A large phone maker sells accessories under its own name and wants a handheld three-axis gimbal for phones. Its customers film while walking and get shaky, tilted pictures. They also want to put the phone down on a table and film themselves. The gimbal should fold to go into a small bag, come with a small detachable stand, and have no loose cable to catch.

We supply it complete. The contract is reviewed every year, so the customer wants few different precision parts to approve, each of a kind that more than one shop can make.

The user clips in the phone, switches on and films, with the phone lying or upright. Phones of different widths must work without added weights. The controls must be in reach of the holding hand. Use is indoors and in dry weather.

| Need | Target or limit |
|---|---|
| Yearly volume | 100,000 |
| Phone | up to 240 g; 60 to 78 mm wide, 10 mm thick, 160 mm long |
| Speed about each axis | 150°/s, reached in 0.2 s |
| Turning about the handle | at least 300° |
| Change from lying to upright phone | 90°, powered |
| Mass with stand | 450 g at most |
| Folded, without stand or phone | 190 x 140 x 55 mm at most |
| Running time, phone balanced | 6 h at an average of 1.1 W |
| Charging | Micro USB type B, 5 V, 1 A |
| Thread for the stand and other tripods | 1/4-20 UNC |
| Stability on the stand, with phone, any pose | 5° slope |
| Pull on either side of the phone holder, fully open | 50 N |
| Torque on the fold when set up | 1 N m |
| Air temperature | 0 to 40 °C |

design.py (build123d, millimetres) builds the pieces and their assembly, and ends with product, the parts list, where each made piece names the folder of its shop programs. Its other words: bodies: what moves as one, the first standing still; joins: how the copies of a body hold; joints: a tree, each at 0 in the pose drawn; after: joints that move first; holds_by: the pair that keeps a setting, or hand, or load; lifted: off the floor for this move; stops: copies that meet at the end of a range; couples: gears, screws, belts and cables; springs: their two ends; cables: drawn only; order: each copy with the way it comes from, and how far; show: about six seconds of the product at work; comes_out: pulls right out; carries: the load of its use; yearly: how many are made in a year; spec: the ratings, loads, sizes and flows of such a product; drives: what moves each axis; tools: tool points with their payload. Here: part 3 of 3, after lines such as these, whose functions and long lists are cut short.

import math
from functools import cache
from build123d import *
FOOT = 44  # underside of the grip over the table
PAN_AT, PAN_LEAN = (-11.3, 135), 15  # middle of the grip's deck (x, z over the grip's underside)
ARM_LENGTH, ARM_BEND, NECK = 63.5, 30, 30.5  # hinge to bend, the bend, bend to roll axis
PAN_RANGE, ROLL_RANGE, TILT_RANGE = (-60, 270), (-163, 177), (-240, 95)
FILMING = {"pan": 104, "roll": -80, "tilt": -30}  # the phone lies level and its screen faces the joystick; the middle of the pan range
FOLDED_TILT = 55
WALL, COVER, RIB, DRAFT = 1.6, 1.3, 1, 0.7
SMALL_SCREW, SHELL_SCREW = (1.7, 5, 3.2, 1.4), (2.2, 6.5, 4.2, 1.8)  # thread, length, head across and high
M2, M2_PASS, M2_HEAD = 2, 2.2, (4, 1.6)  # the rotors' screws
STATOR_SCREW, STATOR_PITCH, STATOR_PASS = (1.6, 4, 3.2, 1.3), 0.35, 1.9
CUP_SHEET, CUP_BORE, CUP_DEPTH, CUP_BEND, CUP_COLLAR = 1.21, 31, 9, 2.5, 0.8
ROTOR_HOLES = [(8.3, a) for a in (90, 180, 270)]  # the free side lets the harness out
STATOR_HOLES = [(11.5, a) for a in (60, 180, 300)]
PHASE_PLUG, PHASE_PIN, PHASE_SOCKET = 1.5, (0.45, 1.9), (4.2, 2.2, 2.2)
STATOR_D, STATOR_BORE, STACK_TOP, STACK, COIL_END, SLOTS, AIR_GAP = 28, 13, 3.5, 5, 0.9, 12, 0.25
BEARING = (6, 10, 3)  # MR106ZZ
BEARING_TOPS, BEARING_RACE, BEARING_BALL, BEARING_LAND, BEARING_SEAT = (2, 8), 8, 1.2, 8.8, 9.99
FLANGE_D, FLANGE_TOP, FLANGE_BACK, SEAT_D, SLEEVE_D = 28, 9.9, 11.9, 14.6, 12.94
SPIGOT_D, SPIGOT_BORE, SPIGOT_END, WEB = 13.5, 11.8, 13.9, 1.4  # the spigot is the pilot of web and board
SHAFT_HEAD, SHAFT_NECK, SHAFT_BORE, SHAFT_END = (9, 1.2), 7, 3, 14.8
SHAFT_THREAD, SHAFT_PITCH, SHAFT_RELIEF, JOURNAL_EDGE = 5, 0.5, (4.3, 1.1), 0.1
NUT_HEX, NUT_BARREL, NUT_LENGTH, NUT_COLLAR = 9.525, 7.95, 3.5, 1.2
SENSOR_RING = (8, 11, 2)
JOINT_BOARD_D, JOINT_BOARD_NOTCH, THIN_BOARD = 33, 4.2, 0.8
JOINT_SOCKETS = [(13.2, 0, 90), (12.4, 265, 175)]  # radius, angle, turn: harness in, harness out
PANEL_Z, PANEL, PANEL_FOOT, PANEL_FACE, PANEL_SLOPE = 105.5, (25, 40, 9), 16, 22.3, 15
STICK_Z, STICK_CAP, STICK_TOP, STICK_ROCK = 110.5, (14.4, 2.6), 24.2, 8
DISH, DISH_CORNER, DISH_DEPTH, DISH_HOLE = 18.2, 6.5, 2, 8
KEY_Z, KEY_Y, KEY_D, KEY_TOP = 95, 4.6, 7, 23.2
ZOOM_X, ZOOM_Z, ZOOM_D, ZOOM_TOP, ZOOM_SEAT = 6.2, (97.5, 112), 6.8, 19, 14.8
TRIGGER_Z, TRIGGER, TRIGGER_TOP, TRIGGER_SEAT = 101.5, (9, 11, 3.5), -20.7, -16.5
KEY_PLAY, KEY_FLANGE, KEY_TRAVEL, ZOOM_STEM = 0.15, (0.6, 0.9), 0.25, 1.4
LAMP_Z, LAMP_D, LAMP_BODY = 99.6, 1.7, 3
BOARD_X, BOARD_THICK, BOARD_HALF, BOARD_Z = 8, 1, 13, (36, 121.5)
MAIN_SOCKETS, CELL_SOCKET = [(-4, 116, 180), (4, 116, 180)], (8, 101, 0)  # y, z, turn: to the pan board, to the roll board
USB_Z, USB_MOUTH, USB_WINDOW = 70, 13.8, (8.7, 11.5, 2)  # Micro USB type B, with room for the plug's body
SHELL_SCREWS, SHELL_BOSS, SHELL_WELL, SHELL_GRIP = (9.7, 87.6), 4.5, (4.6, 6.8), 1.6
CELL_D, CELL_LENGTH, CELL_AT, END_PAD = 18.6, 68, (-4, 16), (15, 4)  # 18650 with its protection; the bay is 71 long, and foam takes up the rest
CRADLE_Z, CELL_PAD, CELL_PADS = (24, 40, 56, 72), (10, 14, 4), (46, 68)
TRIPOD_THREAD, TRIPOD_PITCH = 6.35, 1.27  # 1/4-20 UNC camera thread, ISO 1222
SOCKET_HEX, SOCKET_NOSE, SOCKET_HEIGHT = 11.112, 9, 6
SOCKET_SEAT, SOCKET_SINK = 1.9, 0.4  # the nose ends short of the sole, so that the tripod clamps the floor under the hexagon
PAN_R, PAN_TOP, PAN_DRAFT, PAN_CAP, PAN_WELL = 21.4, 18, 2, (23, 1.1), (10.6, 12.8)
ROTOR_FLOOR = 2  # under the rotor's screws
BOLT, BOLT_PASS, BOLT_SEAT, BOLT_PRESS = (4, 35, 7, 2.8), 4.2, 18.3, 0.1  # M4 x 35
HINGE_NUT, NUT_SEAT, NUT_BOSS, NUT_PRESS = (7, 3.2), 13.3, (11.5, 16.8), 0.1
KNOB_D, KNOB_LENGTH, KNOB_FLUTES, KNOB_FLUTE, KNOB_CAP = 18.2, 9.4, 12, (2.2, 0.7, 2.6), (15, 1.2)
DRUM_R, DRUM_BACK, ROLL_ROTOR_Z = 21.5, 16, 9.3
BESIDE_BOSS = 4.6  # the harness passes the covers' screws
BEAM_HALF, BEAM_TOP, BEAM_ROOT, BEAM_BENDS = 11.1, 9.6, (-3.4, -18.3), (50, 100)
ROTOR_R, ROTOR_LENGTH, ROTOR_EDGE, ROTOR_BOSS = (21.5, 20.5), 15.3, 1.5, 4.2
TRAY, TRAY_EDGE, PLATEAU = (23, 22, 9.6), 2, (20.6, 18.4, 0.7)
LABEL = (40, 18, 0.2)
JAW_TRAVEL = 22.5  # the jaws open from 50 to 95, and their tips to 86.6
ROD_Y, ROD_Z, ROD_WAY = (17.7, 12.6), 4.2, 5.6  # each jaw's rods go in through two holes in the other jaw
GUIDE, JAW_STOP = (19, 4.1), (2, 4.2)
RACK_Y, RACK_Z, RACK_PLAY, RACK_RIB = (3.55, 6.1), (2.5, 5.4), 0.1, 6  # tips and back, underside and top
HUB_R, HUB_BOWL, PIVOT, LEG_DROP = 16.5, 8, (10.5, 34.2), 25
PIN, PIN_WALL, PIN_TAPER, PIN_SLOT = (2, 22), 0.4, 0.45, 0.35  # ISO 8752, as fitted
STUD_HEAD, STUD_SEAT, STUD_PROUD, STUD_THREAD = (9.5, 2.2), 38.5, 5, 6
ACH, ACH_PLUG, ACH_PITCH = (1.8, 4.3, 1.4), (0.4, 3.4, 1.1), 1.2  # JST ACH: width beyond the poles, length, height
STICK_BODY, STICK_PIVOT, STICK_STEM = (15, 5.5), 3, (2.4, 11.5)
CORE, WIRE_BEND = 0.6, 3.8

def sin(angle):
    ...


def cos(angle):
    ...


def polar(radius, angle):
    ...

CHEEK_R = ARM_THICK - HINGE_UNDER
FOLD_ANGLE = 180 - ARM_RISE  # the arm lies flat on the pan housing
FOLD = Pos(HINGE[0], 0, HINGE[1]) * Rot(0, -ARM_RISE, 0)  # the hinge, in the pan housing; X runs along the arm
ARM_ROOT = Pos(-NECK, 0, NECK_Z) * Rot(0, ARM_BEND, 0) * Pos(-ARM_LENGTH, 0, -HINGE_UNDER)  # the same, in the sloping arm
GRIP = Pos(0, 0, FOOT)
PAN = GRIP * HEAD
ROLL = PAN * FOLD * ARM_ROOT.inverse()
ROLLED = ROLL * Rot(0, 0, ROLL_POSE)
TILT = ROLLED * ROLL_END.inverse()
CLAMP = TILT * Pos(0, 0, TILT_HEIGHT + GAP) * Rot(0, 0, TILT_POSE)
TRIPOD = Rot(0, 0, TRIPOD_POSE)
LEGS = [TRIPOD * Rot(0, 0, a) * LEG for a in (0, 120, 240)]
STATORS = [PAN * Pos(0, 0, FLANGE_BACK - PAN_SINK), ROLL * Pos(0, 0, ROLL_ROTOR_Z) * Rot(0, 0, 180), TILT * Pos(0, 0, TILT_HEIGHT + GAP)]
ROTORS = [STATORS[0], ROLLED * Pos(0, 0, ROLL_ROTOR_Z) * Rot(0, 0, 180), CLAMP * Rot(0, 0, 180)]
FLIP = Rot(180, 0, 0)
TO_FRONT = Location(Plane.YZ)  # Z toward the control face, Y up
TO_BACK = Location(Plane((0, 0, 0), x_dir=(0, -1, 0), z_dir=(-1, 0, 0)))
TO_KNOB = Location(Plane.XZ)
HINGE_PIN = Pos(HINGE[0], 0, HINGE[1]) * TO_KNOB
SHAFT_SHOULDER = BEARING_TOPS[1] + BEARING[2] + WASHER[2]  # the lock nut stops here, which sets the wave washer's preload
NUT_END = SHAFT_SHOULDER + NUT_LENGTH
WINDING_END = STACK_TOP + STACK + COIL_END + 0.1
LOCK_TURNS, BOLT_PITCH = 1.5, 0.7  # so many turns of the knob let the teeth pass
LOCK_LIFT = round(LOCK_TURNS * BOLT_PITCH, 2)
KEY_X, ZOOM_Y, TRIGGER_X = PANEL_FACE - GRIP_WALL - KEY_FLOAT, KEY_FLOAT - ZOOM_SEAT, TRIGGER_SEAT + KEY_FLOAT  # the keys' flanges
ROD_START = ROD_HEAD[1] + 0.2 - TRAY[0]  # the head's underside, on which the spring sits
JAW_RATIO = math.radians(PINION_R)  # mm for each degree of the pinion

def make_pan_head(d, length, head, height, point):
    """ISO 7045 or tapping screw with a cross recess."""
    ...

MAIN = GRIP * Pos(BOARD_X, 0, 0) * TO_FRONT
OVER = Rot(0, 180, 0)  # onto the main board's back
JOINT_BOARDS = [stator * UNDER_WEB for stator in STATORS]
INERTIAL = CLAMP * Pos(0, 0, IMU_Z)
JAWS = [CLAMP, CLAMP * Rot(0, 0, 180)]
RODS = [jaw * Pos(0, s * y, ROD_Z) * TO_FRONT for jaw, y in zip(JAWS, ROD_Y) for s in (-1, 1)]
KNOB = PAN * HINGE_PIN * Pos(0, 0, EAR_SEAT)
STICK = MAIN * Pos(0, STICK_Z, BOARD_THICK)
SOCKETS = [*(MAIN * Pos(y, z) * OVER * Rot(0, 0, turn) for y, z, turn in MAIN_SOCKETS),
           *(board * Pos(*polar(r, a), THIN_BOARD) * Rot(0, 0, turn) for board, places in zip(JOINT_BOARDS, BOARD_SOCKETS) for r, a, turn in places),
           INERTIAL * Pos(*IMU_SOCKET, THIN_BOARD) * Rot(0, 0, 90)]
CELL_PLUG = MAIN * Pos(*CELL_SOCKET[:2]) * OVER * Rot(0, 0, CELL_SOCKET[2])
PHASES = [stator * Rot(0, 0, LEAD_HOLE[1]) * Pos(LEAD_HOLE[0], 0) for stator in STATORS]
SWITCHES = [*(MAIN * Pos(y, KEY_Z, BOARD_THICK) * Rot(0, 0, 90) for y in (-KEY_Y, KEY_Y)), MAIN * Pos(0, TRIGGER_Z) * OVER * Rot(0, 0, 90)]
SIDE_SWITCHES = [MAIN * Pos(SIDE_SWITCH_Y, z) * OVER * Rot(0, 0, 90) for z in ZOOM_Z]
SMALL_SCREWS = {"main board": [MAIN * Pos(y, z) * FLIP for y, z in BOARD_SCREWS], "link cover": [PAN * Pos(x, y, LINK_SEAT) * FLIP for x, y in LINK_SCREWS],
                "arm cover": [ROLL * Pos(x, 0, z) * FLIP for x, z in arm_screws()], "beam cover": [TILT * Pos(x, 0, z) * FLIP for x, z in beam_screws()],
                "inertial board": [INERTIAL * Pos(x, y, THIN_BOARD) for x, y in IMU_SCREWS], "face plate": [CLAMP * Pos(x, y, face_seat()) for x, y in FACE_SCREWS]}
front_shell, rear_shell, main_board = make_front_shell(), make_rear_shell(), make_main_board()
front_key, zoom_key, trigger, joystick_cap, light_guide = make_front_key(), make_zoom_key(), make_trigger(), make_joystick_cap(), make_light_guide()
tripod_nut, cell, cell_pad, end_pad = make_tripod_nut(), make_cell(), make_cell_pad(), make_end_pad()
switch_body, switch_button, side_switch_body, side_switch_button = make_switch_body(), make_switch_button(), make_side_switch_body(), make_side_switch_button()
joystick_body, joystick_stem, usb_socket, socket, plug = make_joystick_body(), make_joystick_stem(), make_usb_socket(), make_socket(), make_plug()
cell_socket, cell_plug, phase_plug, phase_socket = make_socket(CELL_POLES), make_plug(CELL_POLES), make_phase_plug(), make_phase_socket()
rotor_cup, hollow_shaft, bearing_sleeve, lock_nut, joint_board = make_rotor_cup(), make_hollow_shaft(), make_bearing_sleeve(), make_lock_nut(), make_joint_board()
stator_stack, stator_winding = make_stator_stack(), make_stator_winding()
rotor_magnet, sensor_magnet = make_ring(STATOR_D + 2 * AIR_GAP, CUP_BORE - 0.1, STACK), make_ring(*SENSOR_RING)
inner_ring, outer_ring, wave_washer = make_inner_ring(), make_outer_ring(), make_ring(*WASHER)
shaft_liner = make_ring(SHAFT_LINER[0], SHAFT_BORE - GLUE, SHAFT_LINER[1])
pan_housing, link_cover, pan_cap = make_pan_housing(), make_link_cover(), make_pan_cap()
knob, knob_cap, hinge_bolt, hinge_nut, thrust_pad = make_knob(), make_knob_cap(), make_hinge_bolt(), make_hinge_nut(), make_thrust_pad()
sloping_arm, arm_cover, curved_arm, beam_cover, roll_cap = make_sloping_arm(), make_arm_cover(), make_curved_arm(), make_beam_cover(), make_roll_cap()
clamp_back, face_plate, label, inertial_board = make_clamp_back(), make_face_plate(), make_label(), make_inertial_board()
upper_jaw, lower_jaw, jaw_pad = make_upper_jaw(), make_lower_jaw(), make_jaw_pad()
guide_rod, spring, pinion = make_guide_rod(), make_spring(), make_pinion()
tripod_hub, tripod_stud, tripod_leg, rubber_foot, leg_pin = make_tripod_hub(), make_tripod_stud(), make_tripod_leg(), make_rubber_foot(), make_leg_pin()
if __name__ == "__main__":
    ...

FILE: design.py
    small_screw, shell_screw = make_pan_head(*SMALL_SCREW, 1.4), make_pan_head(*SHELL_SCREW, 1.8)
    rotor_screw, drum_screw = (make_pan_head(M2, length, *M2_HEAD, 0.25) for length in (4, 8))
    stator_screw = make_pan_head(*STATOR_SCREW, 0.2)

    assembly = Compound(children=[
        GRIP * front_shell,  # Front shell-1
        GRIP * rear_shell,  # Rear shell-1
        MAIN * main_board,  # Main board-1
        *[GRIP * Pos(KEY_X, y, KEY_Z) * TO_FRONT * front_key for y in (-KEY_Y, KEY_Y)],  # Front key
        *[GRIP * Pos(ZOOM_X, ZOOM_Y, z) * TO_KNOB * zoom_key for z in ZOOM_Z],  # Zoom key
        GRIP * Pos(TRIGGER_X, 0, TRIGGER_Z) * TO_BACK * trigger,  # Trigger-1
        GRIP * Pos(STICK_TOP, 0, STICK_Z) * TO_FRONT * joystick_cap,  # Joystick cap-1
        GRIP * Pos(PANEL_FACE - DISH_DEPTH - WEB, 0, LAMP_Z) * TO_FRONT * light_guide,  # Light guide-1
        GRIP * Pos(0, 0, SOCKET_SINK) * tripod_nut,  # Tripod nut-1
        GRIP * Pos(CELL_AT[0], 0, CELL_AT[1]) * cell,  # Cell-1
        GRIP * Pos(CELL_AT[0], 0, CELL_AT[1]) * end_pad,  # End pad-1
        *[MAIN * Pos(0, z) * OVER * cell_pad for z in CELL_PADS],  # Cell pad
        *[place * switch_body for place in SWITCHES],  # Switch body
        *[place * switch_button for place in SWITCHES],  # Switch button
        *[place * side_switch_body for place in SIDE_SWITCHES],  # Side switch body
        *[place * side_switch_button for place in SIDE_SWITCHES],  # Side switch button
        STICK * joystick_body,  # Joystick body-1
        STICK * joystick_stem,  # Joystick stem-1
        MAIN * Pos(USB_MOUTH, USB_Z) * OVER * Rot(0, 0, -90) * usb_socket,  # USB socket-1
        *[place * socket for place in SOCKETS],  # Socket
        *[place * plug for place in SOCKETS],  # Plug
        CELL_PLUG * cell_socket,  # Cell socket-1
        CELL_PLUG * cell_plug,  # Cell plug-1
        *[GRIP * Pos(-SHELL_GRIP, 0, z) * TO_BACK * shell_screw for z in SHELL_SCREWS],  # Shell screw
        *[place * small_screw for places in SMALL_SCREWS.values() for place in places],  # Small screw
        *[stator * bearing_sleeve for stator in STATORS],  # Bearing sleeve
        *[stator * stator_stack for stator in STATORS],  # Stator stack
        *[stator * stator_winding for stator in STATORS],  # Stator winding
        *[place * Pos(0, 0, -WINDING_END) * phase_plug for place in PHASES],  # Phase plug
        *[place * Pos(0, 0, -FLANGE_BACK - WEB) * phase_socket for place in PHASES],  # Phase socket
        *[stator * Pos(0, 0, -top) * outer_ring for stator in STATORS for top in BEARING_TOPS],  # Bearing outer ring
        *[place * joint_board for place in JOINT_BOARDS],  # Joint board
        *[board * Pos(*polar(*hole), THIN_BOARD) * stator_screw for board in JOINT_BOARDS for hole in STATOR_HOLES],  # Stator screw
        *[rotor * rotor_cup for rotor in ROTORS],  # Rotor cup
        *[rotor * hollow_shaft for rotor in ROTORS],  # Hollow shaft
        *[rotor * Pos(0, 0, SHAFT_HEAD[1]) * shaft_liner for rotor in ROTORS],  # Shaft liner
        *[rotor * Pos(0, 0, -STACK_TOP) * rotor_magnet for rotor in ROTORS],  # Rotor magnet
        *[rotor * Pos(0, 0, -top) * inner_ring for rotor in ROTORS for top in BEARING_TOPS],  # Bearing inner ring
        *[rotor * Pos(0, 0, -BEARING_TOPS[1] - BEARING[2]) * wave_washer for rotor in ROTORS],  # Wave washer
        *[rotor * Pos(0, 0, -NUT_END) * lock_nut for rotor in ROTORS],  # Lock nut
        *[rotor * Pos(0, 0, NUT_COLLAR + SENSOR_RING[2] - NUT_END) * sensor_magnet for rotor in ROTORS],  # Sensor magnet
        *[rotor * Pos(*polar(*hole), ROTOR_FLOOR) * rotor_screw for rotor in ROTORS[::2] for hole in ROTOR_HOLES],  # Rotor screw
        *[ROTORS[1] * Pos(*polar(*hole), ROTOR_LENGTH - ROLL_ROTOR_Z) * drum_screw for hole in ROTOR_HOLES],  # Drum screw
        PAN * pan_housing,  # Pan housing-1
        PAN * link_cover,  # Link cover-1
        PAN * Pos(0, 0, PAN_TOP - PAN_CAP[1]) * pan_cap,  # Pan cap-1
        PAN * HINGE_PIN * Pos(0, 0, -NUT_SEAT - HINGE_NUT[1]) * hinge_nut,  # Hinge nut-1
        KNOB * thrust_pad,  # Thrust pad-1
        KNOB * knob,  # Knob-1
        KNOB * Pos(0, 0, KNOB_LENGTH - KNOB_CAP[1] + 0.3) * knob_cap,  # Knob cap-1
        PAN * HINGE_PIN * Pos(0, 0, BOLT_SEAT) * hinge_bolt,  # Hinge bolt-1
        ROLL * sloping_arm,  # Sloping arm-1
        ROLL * arm_cover,  # Arm cover-1
        TILT * curved_arm,  # Curved arm-1
        TILT * beam_cover,  # Beam cover-1
        ROLLED * Pos(0, 0, ROTOR_LENGTH) * roll_cap,  # Roll cap-1
        CLAMP * clamp_back,  # Clamp back-1
        CLAMP * face_plate,  # Face plate-1
        CLAMP * Pos(0, 0, TRAY[2] + PLATEAU[2] - LABEL[2]) * label,  # Label-1
        INERTIAL * inertial_board,  # Inertial board-1
        JAWS[0] * upper_jaw,  # Upper jaw-1
        JAWS[1] * lower_jaw,  # Lower jaw-1
        *[jaw * jaw_pad for jaw in JAWS],  # Jaw pad
        *[rod * Pos(0, 0, ROD_START) * FLIP * guide_rod for rod in RODS],  # Guide rod
        *[rod * Pos(0, 0, ROD_START) * spring for rod in RODS],  # Jaw spring
        CLAMP * Pos(0, 0, RACK_Z[0] - RACK_PLAY / 2) * pinion,  # Pinion-1
        TRIPOD * tripod_hub,  # Tripod hub-1
        TRIPOD * Pos(0, 0, STUD_SEAT) * tripod_stud,  # Tripod stud-1
        *[leg * tripod_leg for leg in LEGS],  # Tripod leg
        *[leg * rubber_foot for leg in LEGS],  # Rubber foot
        *[leg * TO_KNOB * Pos(0, 0, -PIN[1] / 2) * leg_pin for leg in LEGS],  # Leg pin
    ])


# ================================================================ product
def spot(frame, x=0.0, y=0.0, z=0.0):
    return [round(v, 3) for v in (frame * Pos(x, y, z)).position]


def way(frame, x=0.0, y=0.0, z=0.0):
    return [round(v, 5) for v in ((frame * Pos(x, y, z)).position - frame.position).normalized()]


def copies(name, first, count=1):
    return [f"{name}-{n}" for n in range(first, first + count)]


def screws_of(part):
    """The copies of the small screw that hold a board or cover."""
    owners = [name for name, places in SMALL_SCREWS.items() for _ in places]
    return [f"Small screw-{n}" for n, name in enumerate(owners, 1) if name == part]


def made(folder, material, finish, **more):
    return {"folder": folder, "material": material, "finish": finish, **more}


def bought(name, material, finish, grams, **more):
    return {"bought": name, "material": material, "finish": finish, "grams": grams, **more}


def thread(male, d, pitch, start, end, x=0.0, y=0.0):
    return {"male": male, "d": d, "pitch": pitch, "from": [x, y, start], "to": [x, y, end]}


def put(names, frame=None, heading=(0, 0, 1), travel=20):
    names = [names] if isinstance(names, str) else names
    return {"put": names, "from": way(frame, *heading), "travel": travel} if frame else {"put": names}


def put_by(names, frame, *moves):
    """A step of several straight moves, given from the place outward."""
    return {"put": [names] if isinstance(names, str) else names,
            "path": [[round(v, 3) for v in (frame * Pos(*move)).position - frame.position] for move in moves]}


UP, DOWN, AHEAD, BEHIND = (0, 0, 1), (0, 0, -1), (1, 0, 0), (-1, 0, 0)
CORE_COLOURS = ["red", "black", "yellow", "white"]  # motor rail, ground, clock, data
CELL_COLOURS = ["red", "black", "black", "red", "yellow"]  # two for each pole, and the thermistor
AXES = ["pan", "roll", "tilt"]
STATOR_LINKS = ["grip", "sloping arm", "curved arm"]
JAW_NAMES = ["upper jaw", "lower jaw"]
PLUGS = {1: [3], 2: [4, 5], 3: [6, 7]}  # of each joint board: in, out


def on_board(name, n):
    return [f"{name}-{k}" for k in PLUGS[n]]


def stator_copies(n):
    return [*(f"{name}-{n}" for name in ("Bearing sleeve", "Stator stack", "Stator winding", "Phase plug", "Phase socket", "Joint board")),
            *copies("Bearing outer ring", 2 * n - 1, 2), *copies("Stator screw", 3 * n - 2, 3), *on_board("Socket", n), *on_board("Plug", n)]


def rotor_copies(n):
    return [*(f"{name}-{n}" for name in ("Rotor cup", "Hollow shaft", "Shaft liner", "Rotor magnet", "Wave washer", "Lock nut", "Sensor magnet")), *copies("Bearing inner ring", 2 * n - 1, 2)]


def motor_joins(n):
    pairs = [("Hollow shaft", "Rotor cup", "stake"), ("Shaft liner", "Hollow shaft", "glue"), ("Phase socket", "Joint board", "solder"),
             ("Rotor magnet", "Rotor cup", "glue"), ("Stator stack", "Bearing sleeve", "glue"), ("Sensor magnet", "Lock nut", "glue"),
             ("Lock nut", "Hollow shaft", "glue")]  # thread locker; the motor's screws, which clamp plastic, have a dry nylon patch instead
    return [*([f"{a}-{n}", f"{b}-{n}", how] for a, b, how in pairs), *([ring_copy, f"Bearing sleeve-{n}", "press"] for ring_copy in copies("Bearing outer ring", 2 * n - 1, 2)),
            *([socket_copy, f"Joint board-{n}", "solder"] for socket_copy in on_board("Socket", n))]


def motor_groups(n):
    """A motor and its board, built aside."""
    frame, name = STATORS[n - 1], AXES[n - 1]
    return [
        {"group": f"{name} rotor", "steps": [put(f"Rotor cup-{n}"), put(f"Hollow shaft-{n}", frame, DOWN), put(f"Shaft liner-{n}", frame, UP),
                                             put(f"Rotor magnet-{n}", frame, DOWN)]},
        {"group": f"{name} nut", "steps": [put(f"Lock nut-{n}"), put(f"Sensor magnet-{n}", frame, UP)]},
        {"group": f"{name} motor", "steps": [
            put(f"Bearing sleeve-{n}"), put([f"Bearing outer ring-{2 * n - 1}", f"Bearing inner ring-{2 * n - 1}"], frame, UP),
            put([f"Bearing outer ring-{2 * n}", f"Bearing inner ring-{2 * n}"], frame, DOWN), put([f"Stator stack-{n}", f"Stator winding-{n}", f"Phase plug-{n}"], frame, UP),
            put(f"@{name} rotor", frame, UP), put(f"Wave washer-{n}", frame, DOWN), put(f"@{name} nut", frame, DOWN)]},
        {"group": f"{name} board", "steps": [put(f"Joint board-{n}"), put(on_board("Socket", n), frame, DOWN), put(f"Phase socket-{n}", frame, UP)]}]


def pan_axis_down(travel):
    """A move in the grip's frame."""
    return -travel * sin(PAN_LEAN), 0, -travel * cos(PAN_LEAN)


def motor_steps(n, travel=25, board=None):
    """The motor onto its web, and the board under it: on the spigot and on the phase plug's pins, which hold it for the screws."""
    frame, name = STATORS[n - 1], AXES[n - 1]
    return [put(f"@{name} motor", frame, UP, 25), board or put(f"@{name} board", frame, DOWN, travel), put(copies("Stator screw", 3 * n - 2, 3), frame, DOWN, travel)]


def run(link, frame, *points):
    """Points of a cable in one frame, each (x, y, z) with its heading."""
    return [[link, spot(frame, *point), way(frame, *heading)] for point, heading in points]


def at_plug(link, frame, leaving):
    """A cable's end, with the direction in which the plug's poles stand."""
    return [[link, spot(frame, 0, -ACH[1] / 2, ACH[2] - ACH_PLUG[2] / 2), way(frame, 0, -1 if leaving else 1, 0), way(frame, *AHEAD)]]


def into_board(n):
    return at_plug(STATOR_LINKS[n - 1], SOCKETS[PLUGS[n][0] - 1], False)


def into_shaft(n):
    """From a joint board's second plug, under the lock nut and up the shaft."""
    link, (_, angle, _), dip = STATOR_LINKS[n - 1], JOINT_SOCKETS[1], -NUT_END - 1.6
    return [*at_plug(link, SOCKETS[PLUGS[n][1] - 1], True),
            *run(link, STATORS[n - 1], ((*polar(WIRE_BEND, -angle), dip), (*polar(-1, -angle), 0)), ((0, 0, dip + WIRE_BEND), UP))]


def harness(*through, colours=CORE_COLOURS):
    """Its cores: side by side at a plug's poles, two by two on the way."""
    points, last = [point for part in through for point in part], len(colours) - 1
    cores, side = [[] for _ in colours], Vector(0, 1, 0)
    for link, at, heading, *poles in points:
        ahead = Vector(heading)
        side = Vector(poles[0]) if poles else (side - ahead * side.dot(ahead)).normalized()
        for k, core in enumerate(cores):
            offset = side * (k - last / 2) * ACH_PITCH if poles else (side * (k // 2 - last // 2 / 2) + ahead.cross(side) * (k % 2 - 0.5)) * (CORE + 0.05)
            core.append([link, [round(v, 3) for v in Vector(at) + offset], heading])
    return [{"d": CORE, "finish": f"{colour} plastic", "through": core} for colour, core in zip(colours, cores)]


def key_joint(name, frame):
    return {"name": name, "type": "slide", "on": "grip", "moves": name, "at": spot(frame), "axis": way(frame, *DOWN), "range": [0, KEY_TRAVEL]}


GREY, DARK = "#a9abb0 plastic", "#85878c plastic"
NYLON, BLEND = "PA6-GF30", "PC-ABS"
MOTOR = "wound stator of a frameless brushless gimbal motor, 28 x 5, 12 slots, 3.6 ohm, 0.03 N m, with a 3-pin plug"
BALL_BEARING = "ball bearing MR106ZZ 6 x 10 x 3"
TACTILE, SIDE_TACTILE = "tactile switch 6 x 6 x 7, surface mount, 2.6 N", "side tactile switch Alps SKRTLBE010, 1.6 N"
JOYSTICK = "two-axis joystick module 15 x 15, 10k, spring centred"
KEYS = {"power key": ("Front key-1", "Switch button-1"), "shutter key": ("Front key-2", "Switch button-2"), "trigger": ("Trigger-1", "Switch button-3"),
        "zoom out key": ("Zoom key-1", "Side switch button-1"), "zoom in key": ("Zoom key-2", "Side switch button-2")}
KEY_FRAMES = [*SWITCHES, *(GRIP * Pos(ZOOM_X, -ZOOM_SEAT, z) * TO_KNOB for z in ZOOM_Z)]
ARM_WIRE, BEAM_WIRE = COVER + 1 - CHEEK_R, COVER + 1  # the harness lies in the ribs' notches

product = {
    "name": "Folding three-axis phone gimbal with mini tripod",
    "yearly": 100000,
    "pieces": {
        "Front shell": made("front_shell", "ABS", GREY),
        "Rear shell": made("rear_shell", "ABS", GREY),
        "Front key": made("front_key", "ABS", GREY),
        "Zoom key": made("zoom_key", "ABS", GREY),
        "Trigger": made("trigger", "ABS", GREY),
        "Joystick cap": made("joystick_cap", "ABS", GREY, flexible=True),
        "Light guide": made("light_guide", "PC", "clear"),
        "Tripod nut": made("tripod_nut", "brass C360", "brass", threads=[thread(False, TRIPOD_THREAD, TRIPOD_PITCH, 0, SOCKET_HEIGHT)]),
        "Cell pad": made("cell_pad", "foam", "black foam"),
        "End pad": made("end_pad", "foam", "black foam"),
        "Main board": made("main_board", "FR4", "green plastic"),
        "Joint board": made("joint_board", "FR4", "green plastic"),
        "Inertial board": made("inertial_board", "FR4", "green plastic"),

        "Bearing sleeve": made("bearing_sleeve", "aluminium 6061-T6", "aluminium",
                               threads=[thread(False, STATOR_SCREW[0], STATOR_PITCH, -FLANGE_BACK, -FLANGE_TOP, *polar(*h)) for h in STATOR_HOLES]),
        "Rotor cup": made("rotor_cup", "steel DC01", "zinc steel", threads=[thread(False, M2, 0.4, 0, -CUP_SHEET - CUP_COLLAR, *polar(*h)) for h in ROTOR_HOLES]),
        "Hollow shaft": made("hollow_shaft", "cold-heading steel C10C", "steel", set=True,
                             threads=[thread(True, SHAFT_THREAD, SHAFT_PITCH, -SHAFT_END, -SHAFT_SHOULDER - SHAFT_RELIEF[1])]),
        "Lock nut": made("lock_nut", "brass C360", "brass", threads=[thread(False, SHAFT_THREAD, SHAFT_PITCH, 0, NUT_LENGTH)]),
        "Pan housing": made("pan_housing", NYLON, GREY),
        "Link cover": made("link_cover", "ABS", GREY),
        "Pan cap": made("pan_cap", "ABS", GREY),
        "Thrust pad": made("thrust_pad", NYLON, GREY),
        "Knob": made("knob", NYLON, GREY),
        "Knob cap": made("knob_cap", "ABS", GREY),
        "Sloping arm": made("sloping_arm", NYLON, GREY),
        "Arm cover": made("arm_cover", "ABS", GREY),
        "Curved arm": made("curved_arm", NYLON, GREY),
        "Beam cover": made("beam_cover", "ABS", GREY),
        "Roll cap": made("roll_cap", "ABS", GREY),
        "Clamp back": made("clamp_back", BLEND, GREY),
        "Face plate": made("face_plate", BLEND, GREY),
        "Label": made("label", "PET", "black plastic"),
        "Upper jaw": made("upper_jaw", BLEND, GREY),
        "Lower jaw": made("lower_jaw", BLEND, GREY),
        "Jaw pad": made("jaw_pad", "rubber NBR", DARK),
        "Guide rod": made("guide_rod", "stainless steel 304", "stainless steel"),
        "Jaw spring": made("jaw_spring", "stainless steel 304", "stainless steel"),
        "Pinion": made("pinion", "acetal (POM)", "white plastic"),
        "Tripod hub": made("tripod_hub", NYLON, GREY),
        "Tripod stud": made("tripod_stud", "cold-heading steel C10C", "zinc steel",
                            threads=[thread(True, TRIPOD_THREAD, TRIPOD_PITCH, FOOT + STUD_PROUD - STUD_SEAT, FOOT + STUD_PROUD - STUD_SEAT - STUD_THREAD)]),
        "Tripod leg": made("tripod_leg", NYLON, GREY),
        "Rubber foot": made("rubber_foot", "rubber NBR", DARK),
        "Cell": bought("18650 Li-ion cell 3.7 V 2200 mAh with protection and NTC thermistor", "steel", "blue plastic", 45),
        "Stator stack": bought(MOTOR, "steel", "steel", 10.5),
        "Stator winding": bought(MOTOR, "copper", "copper", 5),
        "Phase plug": bought(MOTOR, "pa6", "black plastic", 0.05),
        "Phase socket": bought("low pin socket, 3 poles, 1.27 pitch, 2.2 high, 3 A", "pa6", "black plastic", 0.04),
        "Rotor magnet": bought("sintered neodymium ring magnet 30.9 x 28.5 x 5, 14 poles, N42H", "steel", "nickel", 4.2),
        "Sensor magnet": bought("ring magnet 11 x 8 x 2, magnetised across, neodymium", "steel", "nickel", 0.67),
        "Bearing outer ring": bought(BALL_BEARING, "steel", "steel", 0.45),
        "Bearing inner ring": bought(BALL_BEARING, "steel", "steel", 0.35),
        "Wave washer": bought("wave spring washer 6.1 x 7.8 x 0.1, for 6 mm shaft, 0.8 free, 8 N at 0.4", "spring steel", "steel", 0.02),
        "Shaft liner": bought("polyester insulating tube 2.4 x 2.95, class B", "PET", "white plastic", 0.05),
        "Switch body": bought(TACTILE, "pa6", "black plastic", 0.25),
        "Switch button": bought(TACTILE, "pom", "grey plastic", 0.058),
        "Side switch body": bought(SIDE_TACTILE, "pa6", "steel", 0.08),
        "Side switch button": bought(SIDE_TACTILE, "pa6", "black plastic", 0.01),
        "Joystick body": bought(JOYSTICK, "pa6", "black plastic", 1.8),
        "Joystick stem": bought(JOYSTICK, "pom", "white plastic", 0.12),
        "USB socket": bought("Micro USB type B socket, surface mount, 5 V 1.8 A", "steel", "steel", 0.3),
        "Socket": bought("JST ACH socket BM04B-ACHSS, 4 poles, 2 A", "pa6", "white plastic", 0.05),
        "Plug": bought("JST ACH plug ACHR-04V-S, 4 poles, 2 A", "pa6", "white plastic", 0.04),
        "Cell socket": bought("JST ACH socket BM05B-ACHSS, 5 poles, 2 A each, 4 A in pairs", "pa6", "white plastic", 0.06),
        "Cell plug": bought("JST ACH plug ACHR-05V-S, 5 poles, 2 A each, 4 A in pairs", "pa6", "white plastic", 0.05),
        "Shell screw": {"bought": "TAPPING 2.2x6.5"},
        "Small screw": {"bought": "TAPPING 1.7x5"},
        "Stator screw": {"bought": "ISO7045 M1.6x4"},
        "Rotor screw": {"bought": "ISO7045 M2x4"},
        "Drum screw": {"bought": "ISO7045 M2x8"},
        "Hinge bolt": {"bought": "ISO4017 M4x35"},
        "Hinge nut": {"bought": "ISO4032 M4"},
        "Leg pin": bought("slotted spring pin ISO 8752 2 x 22, heavy duty, 2.82 kN", "spring steel", "oiled spring steel", 0.33, flexible=True),
    },
    "bodies": {
        "grip": ["Front shell-1", "Rear shell-1", *stator_copies(1)],
        "tripod": ["Tripod hub-1", "Tripod stud-1", *copies("Leg pin", 1, 3)],
        "pan link": ["Pan housing-1", "Link cover-1", "Pan cap-1", "Hinge nut-1", *screws_of("link cover"), *copies("Rotor screw", 1, 3), *rotor_copies(1)],
        "thrust pad": ["Thrust pad-1"],
        "knob": ["Knob-1", "Knob cap-1", "Hinge bolt-1"],
        "sloping arm": ["Sloping arm-1", "Arm cover-1", *screws_of("arm cover"), *stator_copies(2)],
        "curved arm": ["Curved arm-1", "Beam cover-1", "Roll cap-1", *screws_of("beam cover"), *copies("Drum screw", 1, 3), *rotor_copies(2), *stator_copies(3)],
        "clamp": ["Clamp back-1", "Face plate-1", "Label-1", "Inertial board-1", "Socket-8", "Plug-8", *screws_of("inertial board"), *screws_of("face plate"),
                  *copies("Rotor screw", 4, 3), *copies("Jaw spring", 1, 4), *rotor_copies(3)],
        "pinion": ["Pinion-1"],
        **{jaw: [f"{jaw.capitalize()}-1", f"Jaw pad-{n}", *copies("Guide rod", 2 * n - 1, 2)] for n, jaw in enumerate(JAW_NAMES, 1)},
        **{f"leg {n}": [f"Tripod leg-{n}", f"Rubber foot-{n}"] for n in (1, 2, 3)},
        **{name: list(pair) for name, pair in KEYS.items()},
        "joystick": ["Joystick stem-1", "Joystick cap-1"],
    },
    "joins": [
        *(join for n in (1, 2, 3) for join in motor_joins(n)),
        *([c, "Main board-1", "solder"] for c in (*copies("Switch body", 1, 3), *copies("Side switch body", 1, 2), *copies("Socket", 1, 2), "Cell socket-1",
                                                  "Joystick body-1", "USB socket-1")),
        *([c, "Main board-1", "glue"] for c in copies("Cell pad", 1, 2)),
        *([f"Plug-{n}", f"Socket-{n}", "press"] for n in range(1, len(SOCKETS) + 1)),  # they latch
        ["Cell plug-1", "Cell socket-1", "press"],
        ["Socket-8", "Inertial board-1", "solder"],
        ["End pad-1", "Cell-1", "glue"],
        ["Light guide-1", "Front shell-1", "glue"],
        ["Joystick cap-1", "Joystick stem-1", "clamp"],
        ["Pan cap-1", "Pan housing-1", "glue"],  # the caps and the label are held by adhesive tape, and are prised off to reach the screws
        ["Hinge nut-1", "Pan housing-1", "press"],  # nut and bolt lie in hexagons, and the bolt's pull seats both
        ["Hinge bolt-1", "Knob-1", "press"],
        ["Knob cap-1", "Knob-1", "glue"],
        ["Roll cap-1", "Curved arm-1", "glue"],
        ["Label-1", "Face plate-1", "glue"],
        *([c, f"{jaw.capitalize()}-1", "press"] for n, jaw in enumerate(JAW_NAMES, 1) for c in copies("Guide rod", 2 * n - 1, 2)),  # knurled
        ["Jaw pad-1", "Upper jaw-1", "glue"],
        ["Jaw pad-2", "Lower jaw-1", "glue"],
        *([c, "Tripod hub-1", "press"] for c in ("Tripod stud-1", *copies("Leg pin", 1, 3))),  # the stud is knurled
        *([f"Rubber foot-{n}", f"Tripod leg-{n}", "glue"] for n in (1, 2, 3)),
    ],
    # The joints have the names of their places in the chain. In use, "roll" pitches the phone and "tilt" turns it in its own plane.
    "joints": [
        {"name": "pan", "type": "hinge", "on": "grip", "moves": "pan link", "at": spot(PAN), "axis": way(PAN, *UP), "range": list(PAN_RANGE)},
        {"name": "knob", "type": "screw", "on": "pan link", "moves": "knob", "at": spot(KNOB), "axis": way(KNOB, *DOWN), "pitch": BOLT_PITCH, "range": [-1800, 0],
         "comes_out": True},
        {"name": "thrust pad", "type": "slide", "on": "pan link", "moves": "thrust pad", "at": spot(KNOB), "axis": way(KNOB, *UP), "range": [0, LOCK_LIFT],
         "after": {"knob": -360 * LOCK_TURNS}},
        # With the knob undone, turning the arm lifts the pad out of the teeth; they mesh again when it is folded.
        {"name": "fold", "type": "hinge", "on": "pan link", "moves": "sloping arm", "at": spot(PAN * HINGE_PIN), "axis": way(KNOB, *UP), "range": [0, FOLD_ANGLE],
         "after": {"knob": -360 * LOCK_TURNS, "thrust pad": LOCK_LIFT, "roll": ROLL_RANGE[1], "tilt": FOLDED_TILT}, "holds_by": ["Thrust pad-1", "Sloping arm-1"]},
        {"name": "roll", "type": "hinge", "on": "sloping arm", "moves": "curved arm", "at": spot(ROLL), "axis": way(ROLL, *UP), "range": list(ROLL_RANGE)},
        {"name": "tilt", "type": "hinge", "on": "curved arm", "moves": "clamp", "at": spot(CLAMP), "axis": way(CLAMP, *UP), "range": list(TILT_RANGE)},
        {"name": "pinion", "type": "hinge", "on": "clamp", "moves": "pinion", "at": spot(CLAMP), "axis": way(CLAMP, *DOWN), "range": [0, round(JAW_TRAVEL / JAW_RATIO, 2)]},
        *({"name": name, "type": "slide", "on": "clamp", "moves": name, "at": spot(jaw, GUIDE[0], 0, ROD_Z), "axis": way(jaw, *AHEAD), "range": [0, JAW_TRAVEL]}
          for name, jaw in zip(JAW_NAMES, JAWS)),
        {"name": "tripod", "type": "screw", "on": "grip", "moves": "tripod", "at": spot(GRIP), "axis": list(UP), "pitch": TRIPOD_PITCH, "range": [-1440, 0],
         "comes_out": True, "lifted": True},
        *({"name": f"leg {n}", "type": "hinge", "on": "tripod", "moves": f"leg {n}", "at": spot(leg), "axis": way(leg, 0, 1, 0), "range": [0, 90 - LEG_DROP], "lifted": True,
           "holds_by": [f"Leg pin-{n}", f"Tripod leg-{n}"]} for n, leg in enumerate(LEGS, 1)),
        *(key_joint(name, frame) for name, frame in zip(KEYS, KEY_FRAMES)),
        {"name": "joystick", "type": "ball", "on": "grip", "moves": "joystick", "at": spot(STICK, 0, 0, STICK_PIVOT), "axis": way(STICK, *UP),
         "range": [-STICK_ROCK, STICK_ROCK], "holds_by": ["Joystick stem-1", "Joystick body-1"]},  # its own spring centres it
    ],
    "couples": [{"follows": jaw, "drive": "pinion", "ratio": round(JAW_RATIO, 6), "between": [f"{jaw.capitalize()}-1", "Pinion-1"]} for jaw in JAW_NAMES],
    "stops": [
        {"joint": "fold", "at": 0, "between": ["Sloping arm-1", "Pan housing-1"]},
        {"joint": "fold", "at": FOLD_ANGLE, "between": ["Sloping arm-1", "Pan housing-1"]},
        *(stop for n, jaw in enumerate(JAW_NAMES, 1) for stop in (
            {"joint": jaw, "at": 0, "between": [f"{jaw.capitalize()}-1", "Clamp back-1"]},
            {"joint": jaw, "at": JAW_TRAVEL, "between": [f"Guide rod-{2 * n}", "Clamp back-1"]},
            {"joint": jaw, "at": JAW_TRAVEL, "between": [f"Guide rod-{2 * n}", "Face plate-1"]})),
        *({"joint": f"leg {n}", "at": 0, "between": [f"Tripod leg-{n}", "Tripod hub-1"]} for n in (1, 2, 3)),
    ],
    "springs": [{"copy": f"Jaw spring-{n}", "from": ["upper jaw" if n < 3 else "lower jaw", spot(rod, 0, 0, ROD_START)], "to": ["clamp", spot(rod, 0, 0, GUIDE[0])]}
                for n, rod in enumerate(RODS, 1)],
    "drives": [{"joint": name, "by": [f"Stator stack-{n}", f"Rotor magnet-{n}"], "rated": 0.03, "peak": 0.05, "speed": 150, "brake": False} for n, name in enumerate(AXES, 1)],
    "tools": [{"on": "Face plate-1", "at": spot(CLAMP, 0, 0, TRAY[2] + PLATEAU[2] + 4), "payload_kg": 0.24}],
    # Rails: the cell gives 3.7 V through its protection and a 3 A fuse; the main board's charger fills it from USB at 5 V, 1 A, up to 45 C.
    # The cell's lead has two cores and two 2 A contacts for each pole, and one for the thermistor.
    # The motor rail is the cell behind the load switch and a 20 milliohm shunt, whose amplifier tells the controller the current. The power key,
    # a stall, a low cell or the controller's watchdog opens it, which cuts all three drives. It closes softly, so that the joint boards'
    # capacitors don't pull the controller's supply down. Each board makes its own 3.3 V.
    # The rail leaves the main board by two 2 A plugs: 1 A at the peak to the pan board, and 2 A through the pan shaft to the roll board, which
    # passes 1 A on to the tilt board; the inertial board hangs on that. Each harness has four cores of 28 AWG: motor rail, ground and a two-wire bus.
    # Each joint board has the three half bridges of its motor, which it reaches by the phase plug (3.6 ohm, 0.05 N m/A, 1 A at the peak), and the
    # two Hall sensors of its angle. There are no brakes: the joints go limp. Keys, joystick and lamp are on the main board.
    "cables": [
        *harness(run("grip", GRIP, ((CELL_AT[0], 6, CELL_AT[1] + CELL_LENGTH), UP)), at_plug("grip", CELL_PLUG, False), colours=CELL_COLOURS),
        *harness(at_plug("grip", SOCKETS[0], True), into_board(1)),
        *harness(at_plug("grip", SOCKETS[1], True), run("grip", GRIP, ((3, MAIN_SOCKETS[1][0], BOARD_Z[1] + 1), BEHIND), ((-9, 0.5, BOARD_Z[1] + 1), BEHIND)),
                 run("grip", STATORS[0], ((0, 0, -NUT_END - 2.5), UP)),
                 run("pan link", PAN, ((0, 0, 12), UP), ((WIRE_BEND, 0, 12 + WIRE_BEND), AHEAD), ((15.5, 0, 15), (1, 0, -0.2)), ((20.5, 0, 10.5), (0.3, 0, -1)),
                     ((26, 0, 5.8), AHEAD), ((31.5, 3, 7.2), (0.7, 0.8, 0.4)), ((35, 7.5, 10), (0.6, 0, 0.6)), ((38.5, 3.5, 13.6), (0.6, -0.7, 0.4))),  # slack for the fold
                 run("sloping arm", ROLL * ARM_ROOT, ((0, 0, -4.9), AHEAD), ((12, BESIDE_BOSS, ARM_WIRE), AHEAD), ((ARM_LENGTH - 3, BESIDE_BOSS, ARM_WIRE), AHEAD)),
                 run("sloping arm", ROLL, ((-32, BESIDE_BOSS, COVER + 1.3 - DRUM_BACK), (1, 0, -0.1)), ((-23.5, BESIDE_BOSS, COVER + 1 - DRUM_BACK), (1, -0.2, 0.1))), into_board(2)),
        *harness(into_shaft(2),
                 run("curved arm", ROLLED, ((0, 0, 9.5), UP), ((-3.3, 0, 12.8), BEHIND), ((-7.5, 0, 12.8), BEHIND), ((-7.5 - WIRE_BEND, 0, 12.8 + WIRE_BEND), UP)),
                 run("curved arm", ROLLED, ((BEAM_ROOT[1] + BEAM_WIRE, BESIDE_BOSS, 25), (0, 0.3, 1)), ((BEAM_ROOT[1] + BEAM_WIRE, BESIDE_BOSS, 36), UP)),
                 run("curved arm", TILT, ((31, BESIDE_BOSS, BEAM_WIRE), BEHIND), ((22.5, BESIDE_BOSS, BEAM_WIRE), (-1, -0.4, 0))), into_board(3)),
        *harness(into_shaft(3), run("clamp", CLAMP, ((0, 0, 4.8), UP), ((-1.6, 2, 7.4), (-0.6, 0.8, 0))), at_plug("clamp", SOCKETS[7], False)),
    ],
    # A harness comes with a plug at one end. The crimped contacts at its other end are fed through the shaft while the covers on its way are off,
    # and are then pushed into their plug.
    "order": [
        *(group for n in (1, 2, 3) for group in motor_groups(n)),
        put("Front shell-1"), *motor_steps(1, 60, put_by("@pan board", GRIP, pan_axis_down(PHASE_SOCKET[2] + 0.1), (0, 0, -8), (-45, 0, 0))),
        *(put_by(c, GRIP, (0, 6, 0), (-45, 0, 0)) for c in copies("Zoom key", 1, 2)),
        put([*copies("Front key", 1, 2), "Light guide-1"], GRIP, BEHIND, 65),
        {"group": "main board", "steps": [
            put("Main board-1"), *(put([f"Switch body-{n}", f"Switch button-{n}"], SWITCHES[n - 1]) for n in (1, 2, 3)),
            *(put([f"Side switch body-{n}", f"Side switch button-{n}"], MAIN, DOWN) for n in (1, 2)), put(["Joystick body-1", "Joystick stem-1"], MAIN),
            put(["USB socket-1", *copies("Socket", 1, 2), "Cell socket-1", *copies("Cell pad", 1, 2)], MAIN, DOWN)]},
        put("@main board", GRIP, BEHIND, 60), put(screws_of("main board"), GRIP, BEHIND, 50), put("Joystick cap-1", GRIP, AHEAD),
        put("Plug-1", GRIP, BEHIND, 50), put_by("Plug-3", GRIP, pan_axis_down(8), (-45, 0, 0)),
        {"group": "sloping arm", "steps": [put("Sloping arm-1"), *motor_steps(2)]},
        {"group": "knob", "steps": [put("Knob-1"), put("Hinge bolt-1", KNOB, UP, 45), put("Knob cap-1", KNOB)]},
        {"group": "hinged arm", "steps": [
            put("Pan housing-1"), put("Hinge nut-1", KNOB, DOWN), put("@sloping arm", PAN * FOLD, (1, 0, 1), 35), put("Thrust pad-1", KNOB, UP, 10), put("@knob", KNOB, UP, 45),
            put("Plug-4", ROLL, DOWN, 25), put("Link cover-1", PAN, DOWN), put(screws_of("link cover"), PAN, DOWN)]},
        put("@hinged arm", PAN, UP, 25), put(copies("Rotor screw", 1, 3), PAN), put("Plug-2", GRIP, BEHIND, 50), put("Pan cap-1", PAN),
        {"group": "cell", "steps": [put("Cell-1"), put("End pad-1", GRIP, DOWN)]},
        put("Tripod nut-1", GRIP, BEHIND, 50), put("@cell", GRIP, BEHIND, 50), put("Cell plug-1", GRIP, BEHIND, 50),
        put("Trigger-1", GRIP, BEHIND, 45), put("Rear shell-1", GRIP, BEHIND, 50), put(copies("Shell screw", 1, 2), GRIP, BEHIND, 40),
        {"group": "curved arm", "steps": [put("Curved arm-1"), *motor_steps(3)]},
        put("Plug-5", ROLL, DOWN, 25), put("@curved arm", ROLL, UP, 20), put(copies("Drum screw", 1, 3), ROLL), put(on_board("Plug", 3), TILT, DOWN, 25),
        put("Roll cap-1", ROLL, UP, 10), put("Arm cover-1", ROLL, DOWN), put(screws_of("arm cover"), ROLL, DOWN),
        *({"group": jaw, "steps": [put(f"{jaw.capitalize()}-1"), put(f"Jaw pad-{n}", JAWS[n - 1], BEHIND)]} for n, jaw in enumerate(JAW_NAMES, 1)),
        *({"group": f"rod {n}", "steps": [put(f"Guide rod-{n}"), put(f"Jaw spring-{n}", rod, UP, 55)]} for n, rod in enumerate(RODS, 1)),
        {"group": "clamp", "steps": [put("Clamp back-1"), *(put(f"@{name}", jaw, AHEAD, 55) for name, jaw in zip(JAW_NAMES, JAWS)),
                                     *(put(f"@rod {n}", rod, DOWN, 65) for n, rod in enumerate(RODS, 1)), put("Pinion-1", CLAMP, UP, 30)]},
        put("@clamp", CLAMP), put(copies("Rotor screw", 4, 3), CLAMP, UP, 30),
        {"group": "inertial board", "steps": [put("Inertial board-1"), put("Socket-8", CLAMP)]},
        put("@inertial board", CLAMP, UP, 30), put(screws_of("inertial board"), CLAMP, UP, 30), put("Plug-8", CLAMP, UP, 30),
        put("Beam cover-1", TILT, DOWN), put(screws_of("beam cover"), TILT, DOWN),
        put_by("Face plate-1", CLAMP, (0, 0, 4.2), (0, 55, 0)), put(screws_of("face plate"), CLAMP, UP, 25), put("Label-1", CLAMP, UP, 25),
        *({"group": f"leg {n}", "steps": [put(f"Tripod leg-{n}"), put(f"Rubber foot-{n}", leg, DOWN)]} for n, leg in enumerate(LEGS, 1)),
        {"group": "tripod", "steps": [put("Tripod hub-1"), put("Tripod stud-1", TRIPOD, DOWN, 30),
                                      *(step for n, leg in enumerate(LEGS, 1) for step in (put(f"@leg {n}", leg, AHEAD), put(f"Leg pin-{n}", leg, (0, 1, 0), 30)))]},
        put("@tripod", TRIPOD, DOWN, 15),
    ],
    "show": [
        {"move": {"pinion": 180}, "seconds": 0.6},
        {"move": FILMING, "seconds": 1.1},
        {"move": {"pan": FILMING["pan"] + 85}, "seconds": 0.8},
        {"move": {"pan": FILMING["pan"] - 85}, "seconds": 1.3},
        {"move": {"pan": FILMING["pan"], "roll": FILMING["roll"] + 35}, "seconds": 0.8},
        {"move": {"roll": FILMING["roll"], "tilt": FILMING["tilt"] + 90}, "seconds": 0.8},
        {"move": {"pan": 0, "roll": 0, "tilt": 0, "pinion": 0}, "seconds": 1.1},
    ],
    "carries": [{"on": ["Face plate-1"], "newtons": 2.4}],
    "spec": {"grams": 370, "volts": 3.7, "watts": 1.1, "run_hours": 6, "mates": [["Tripod nut-1", "1/4-20"]],
             "loads": [{"joint": "upper jaw", "newtons": 50}, {"joint": "lower jaw", "newtons": 50}, {"joint": "fold", "newton_metres": 1}]},
}
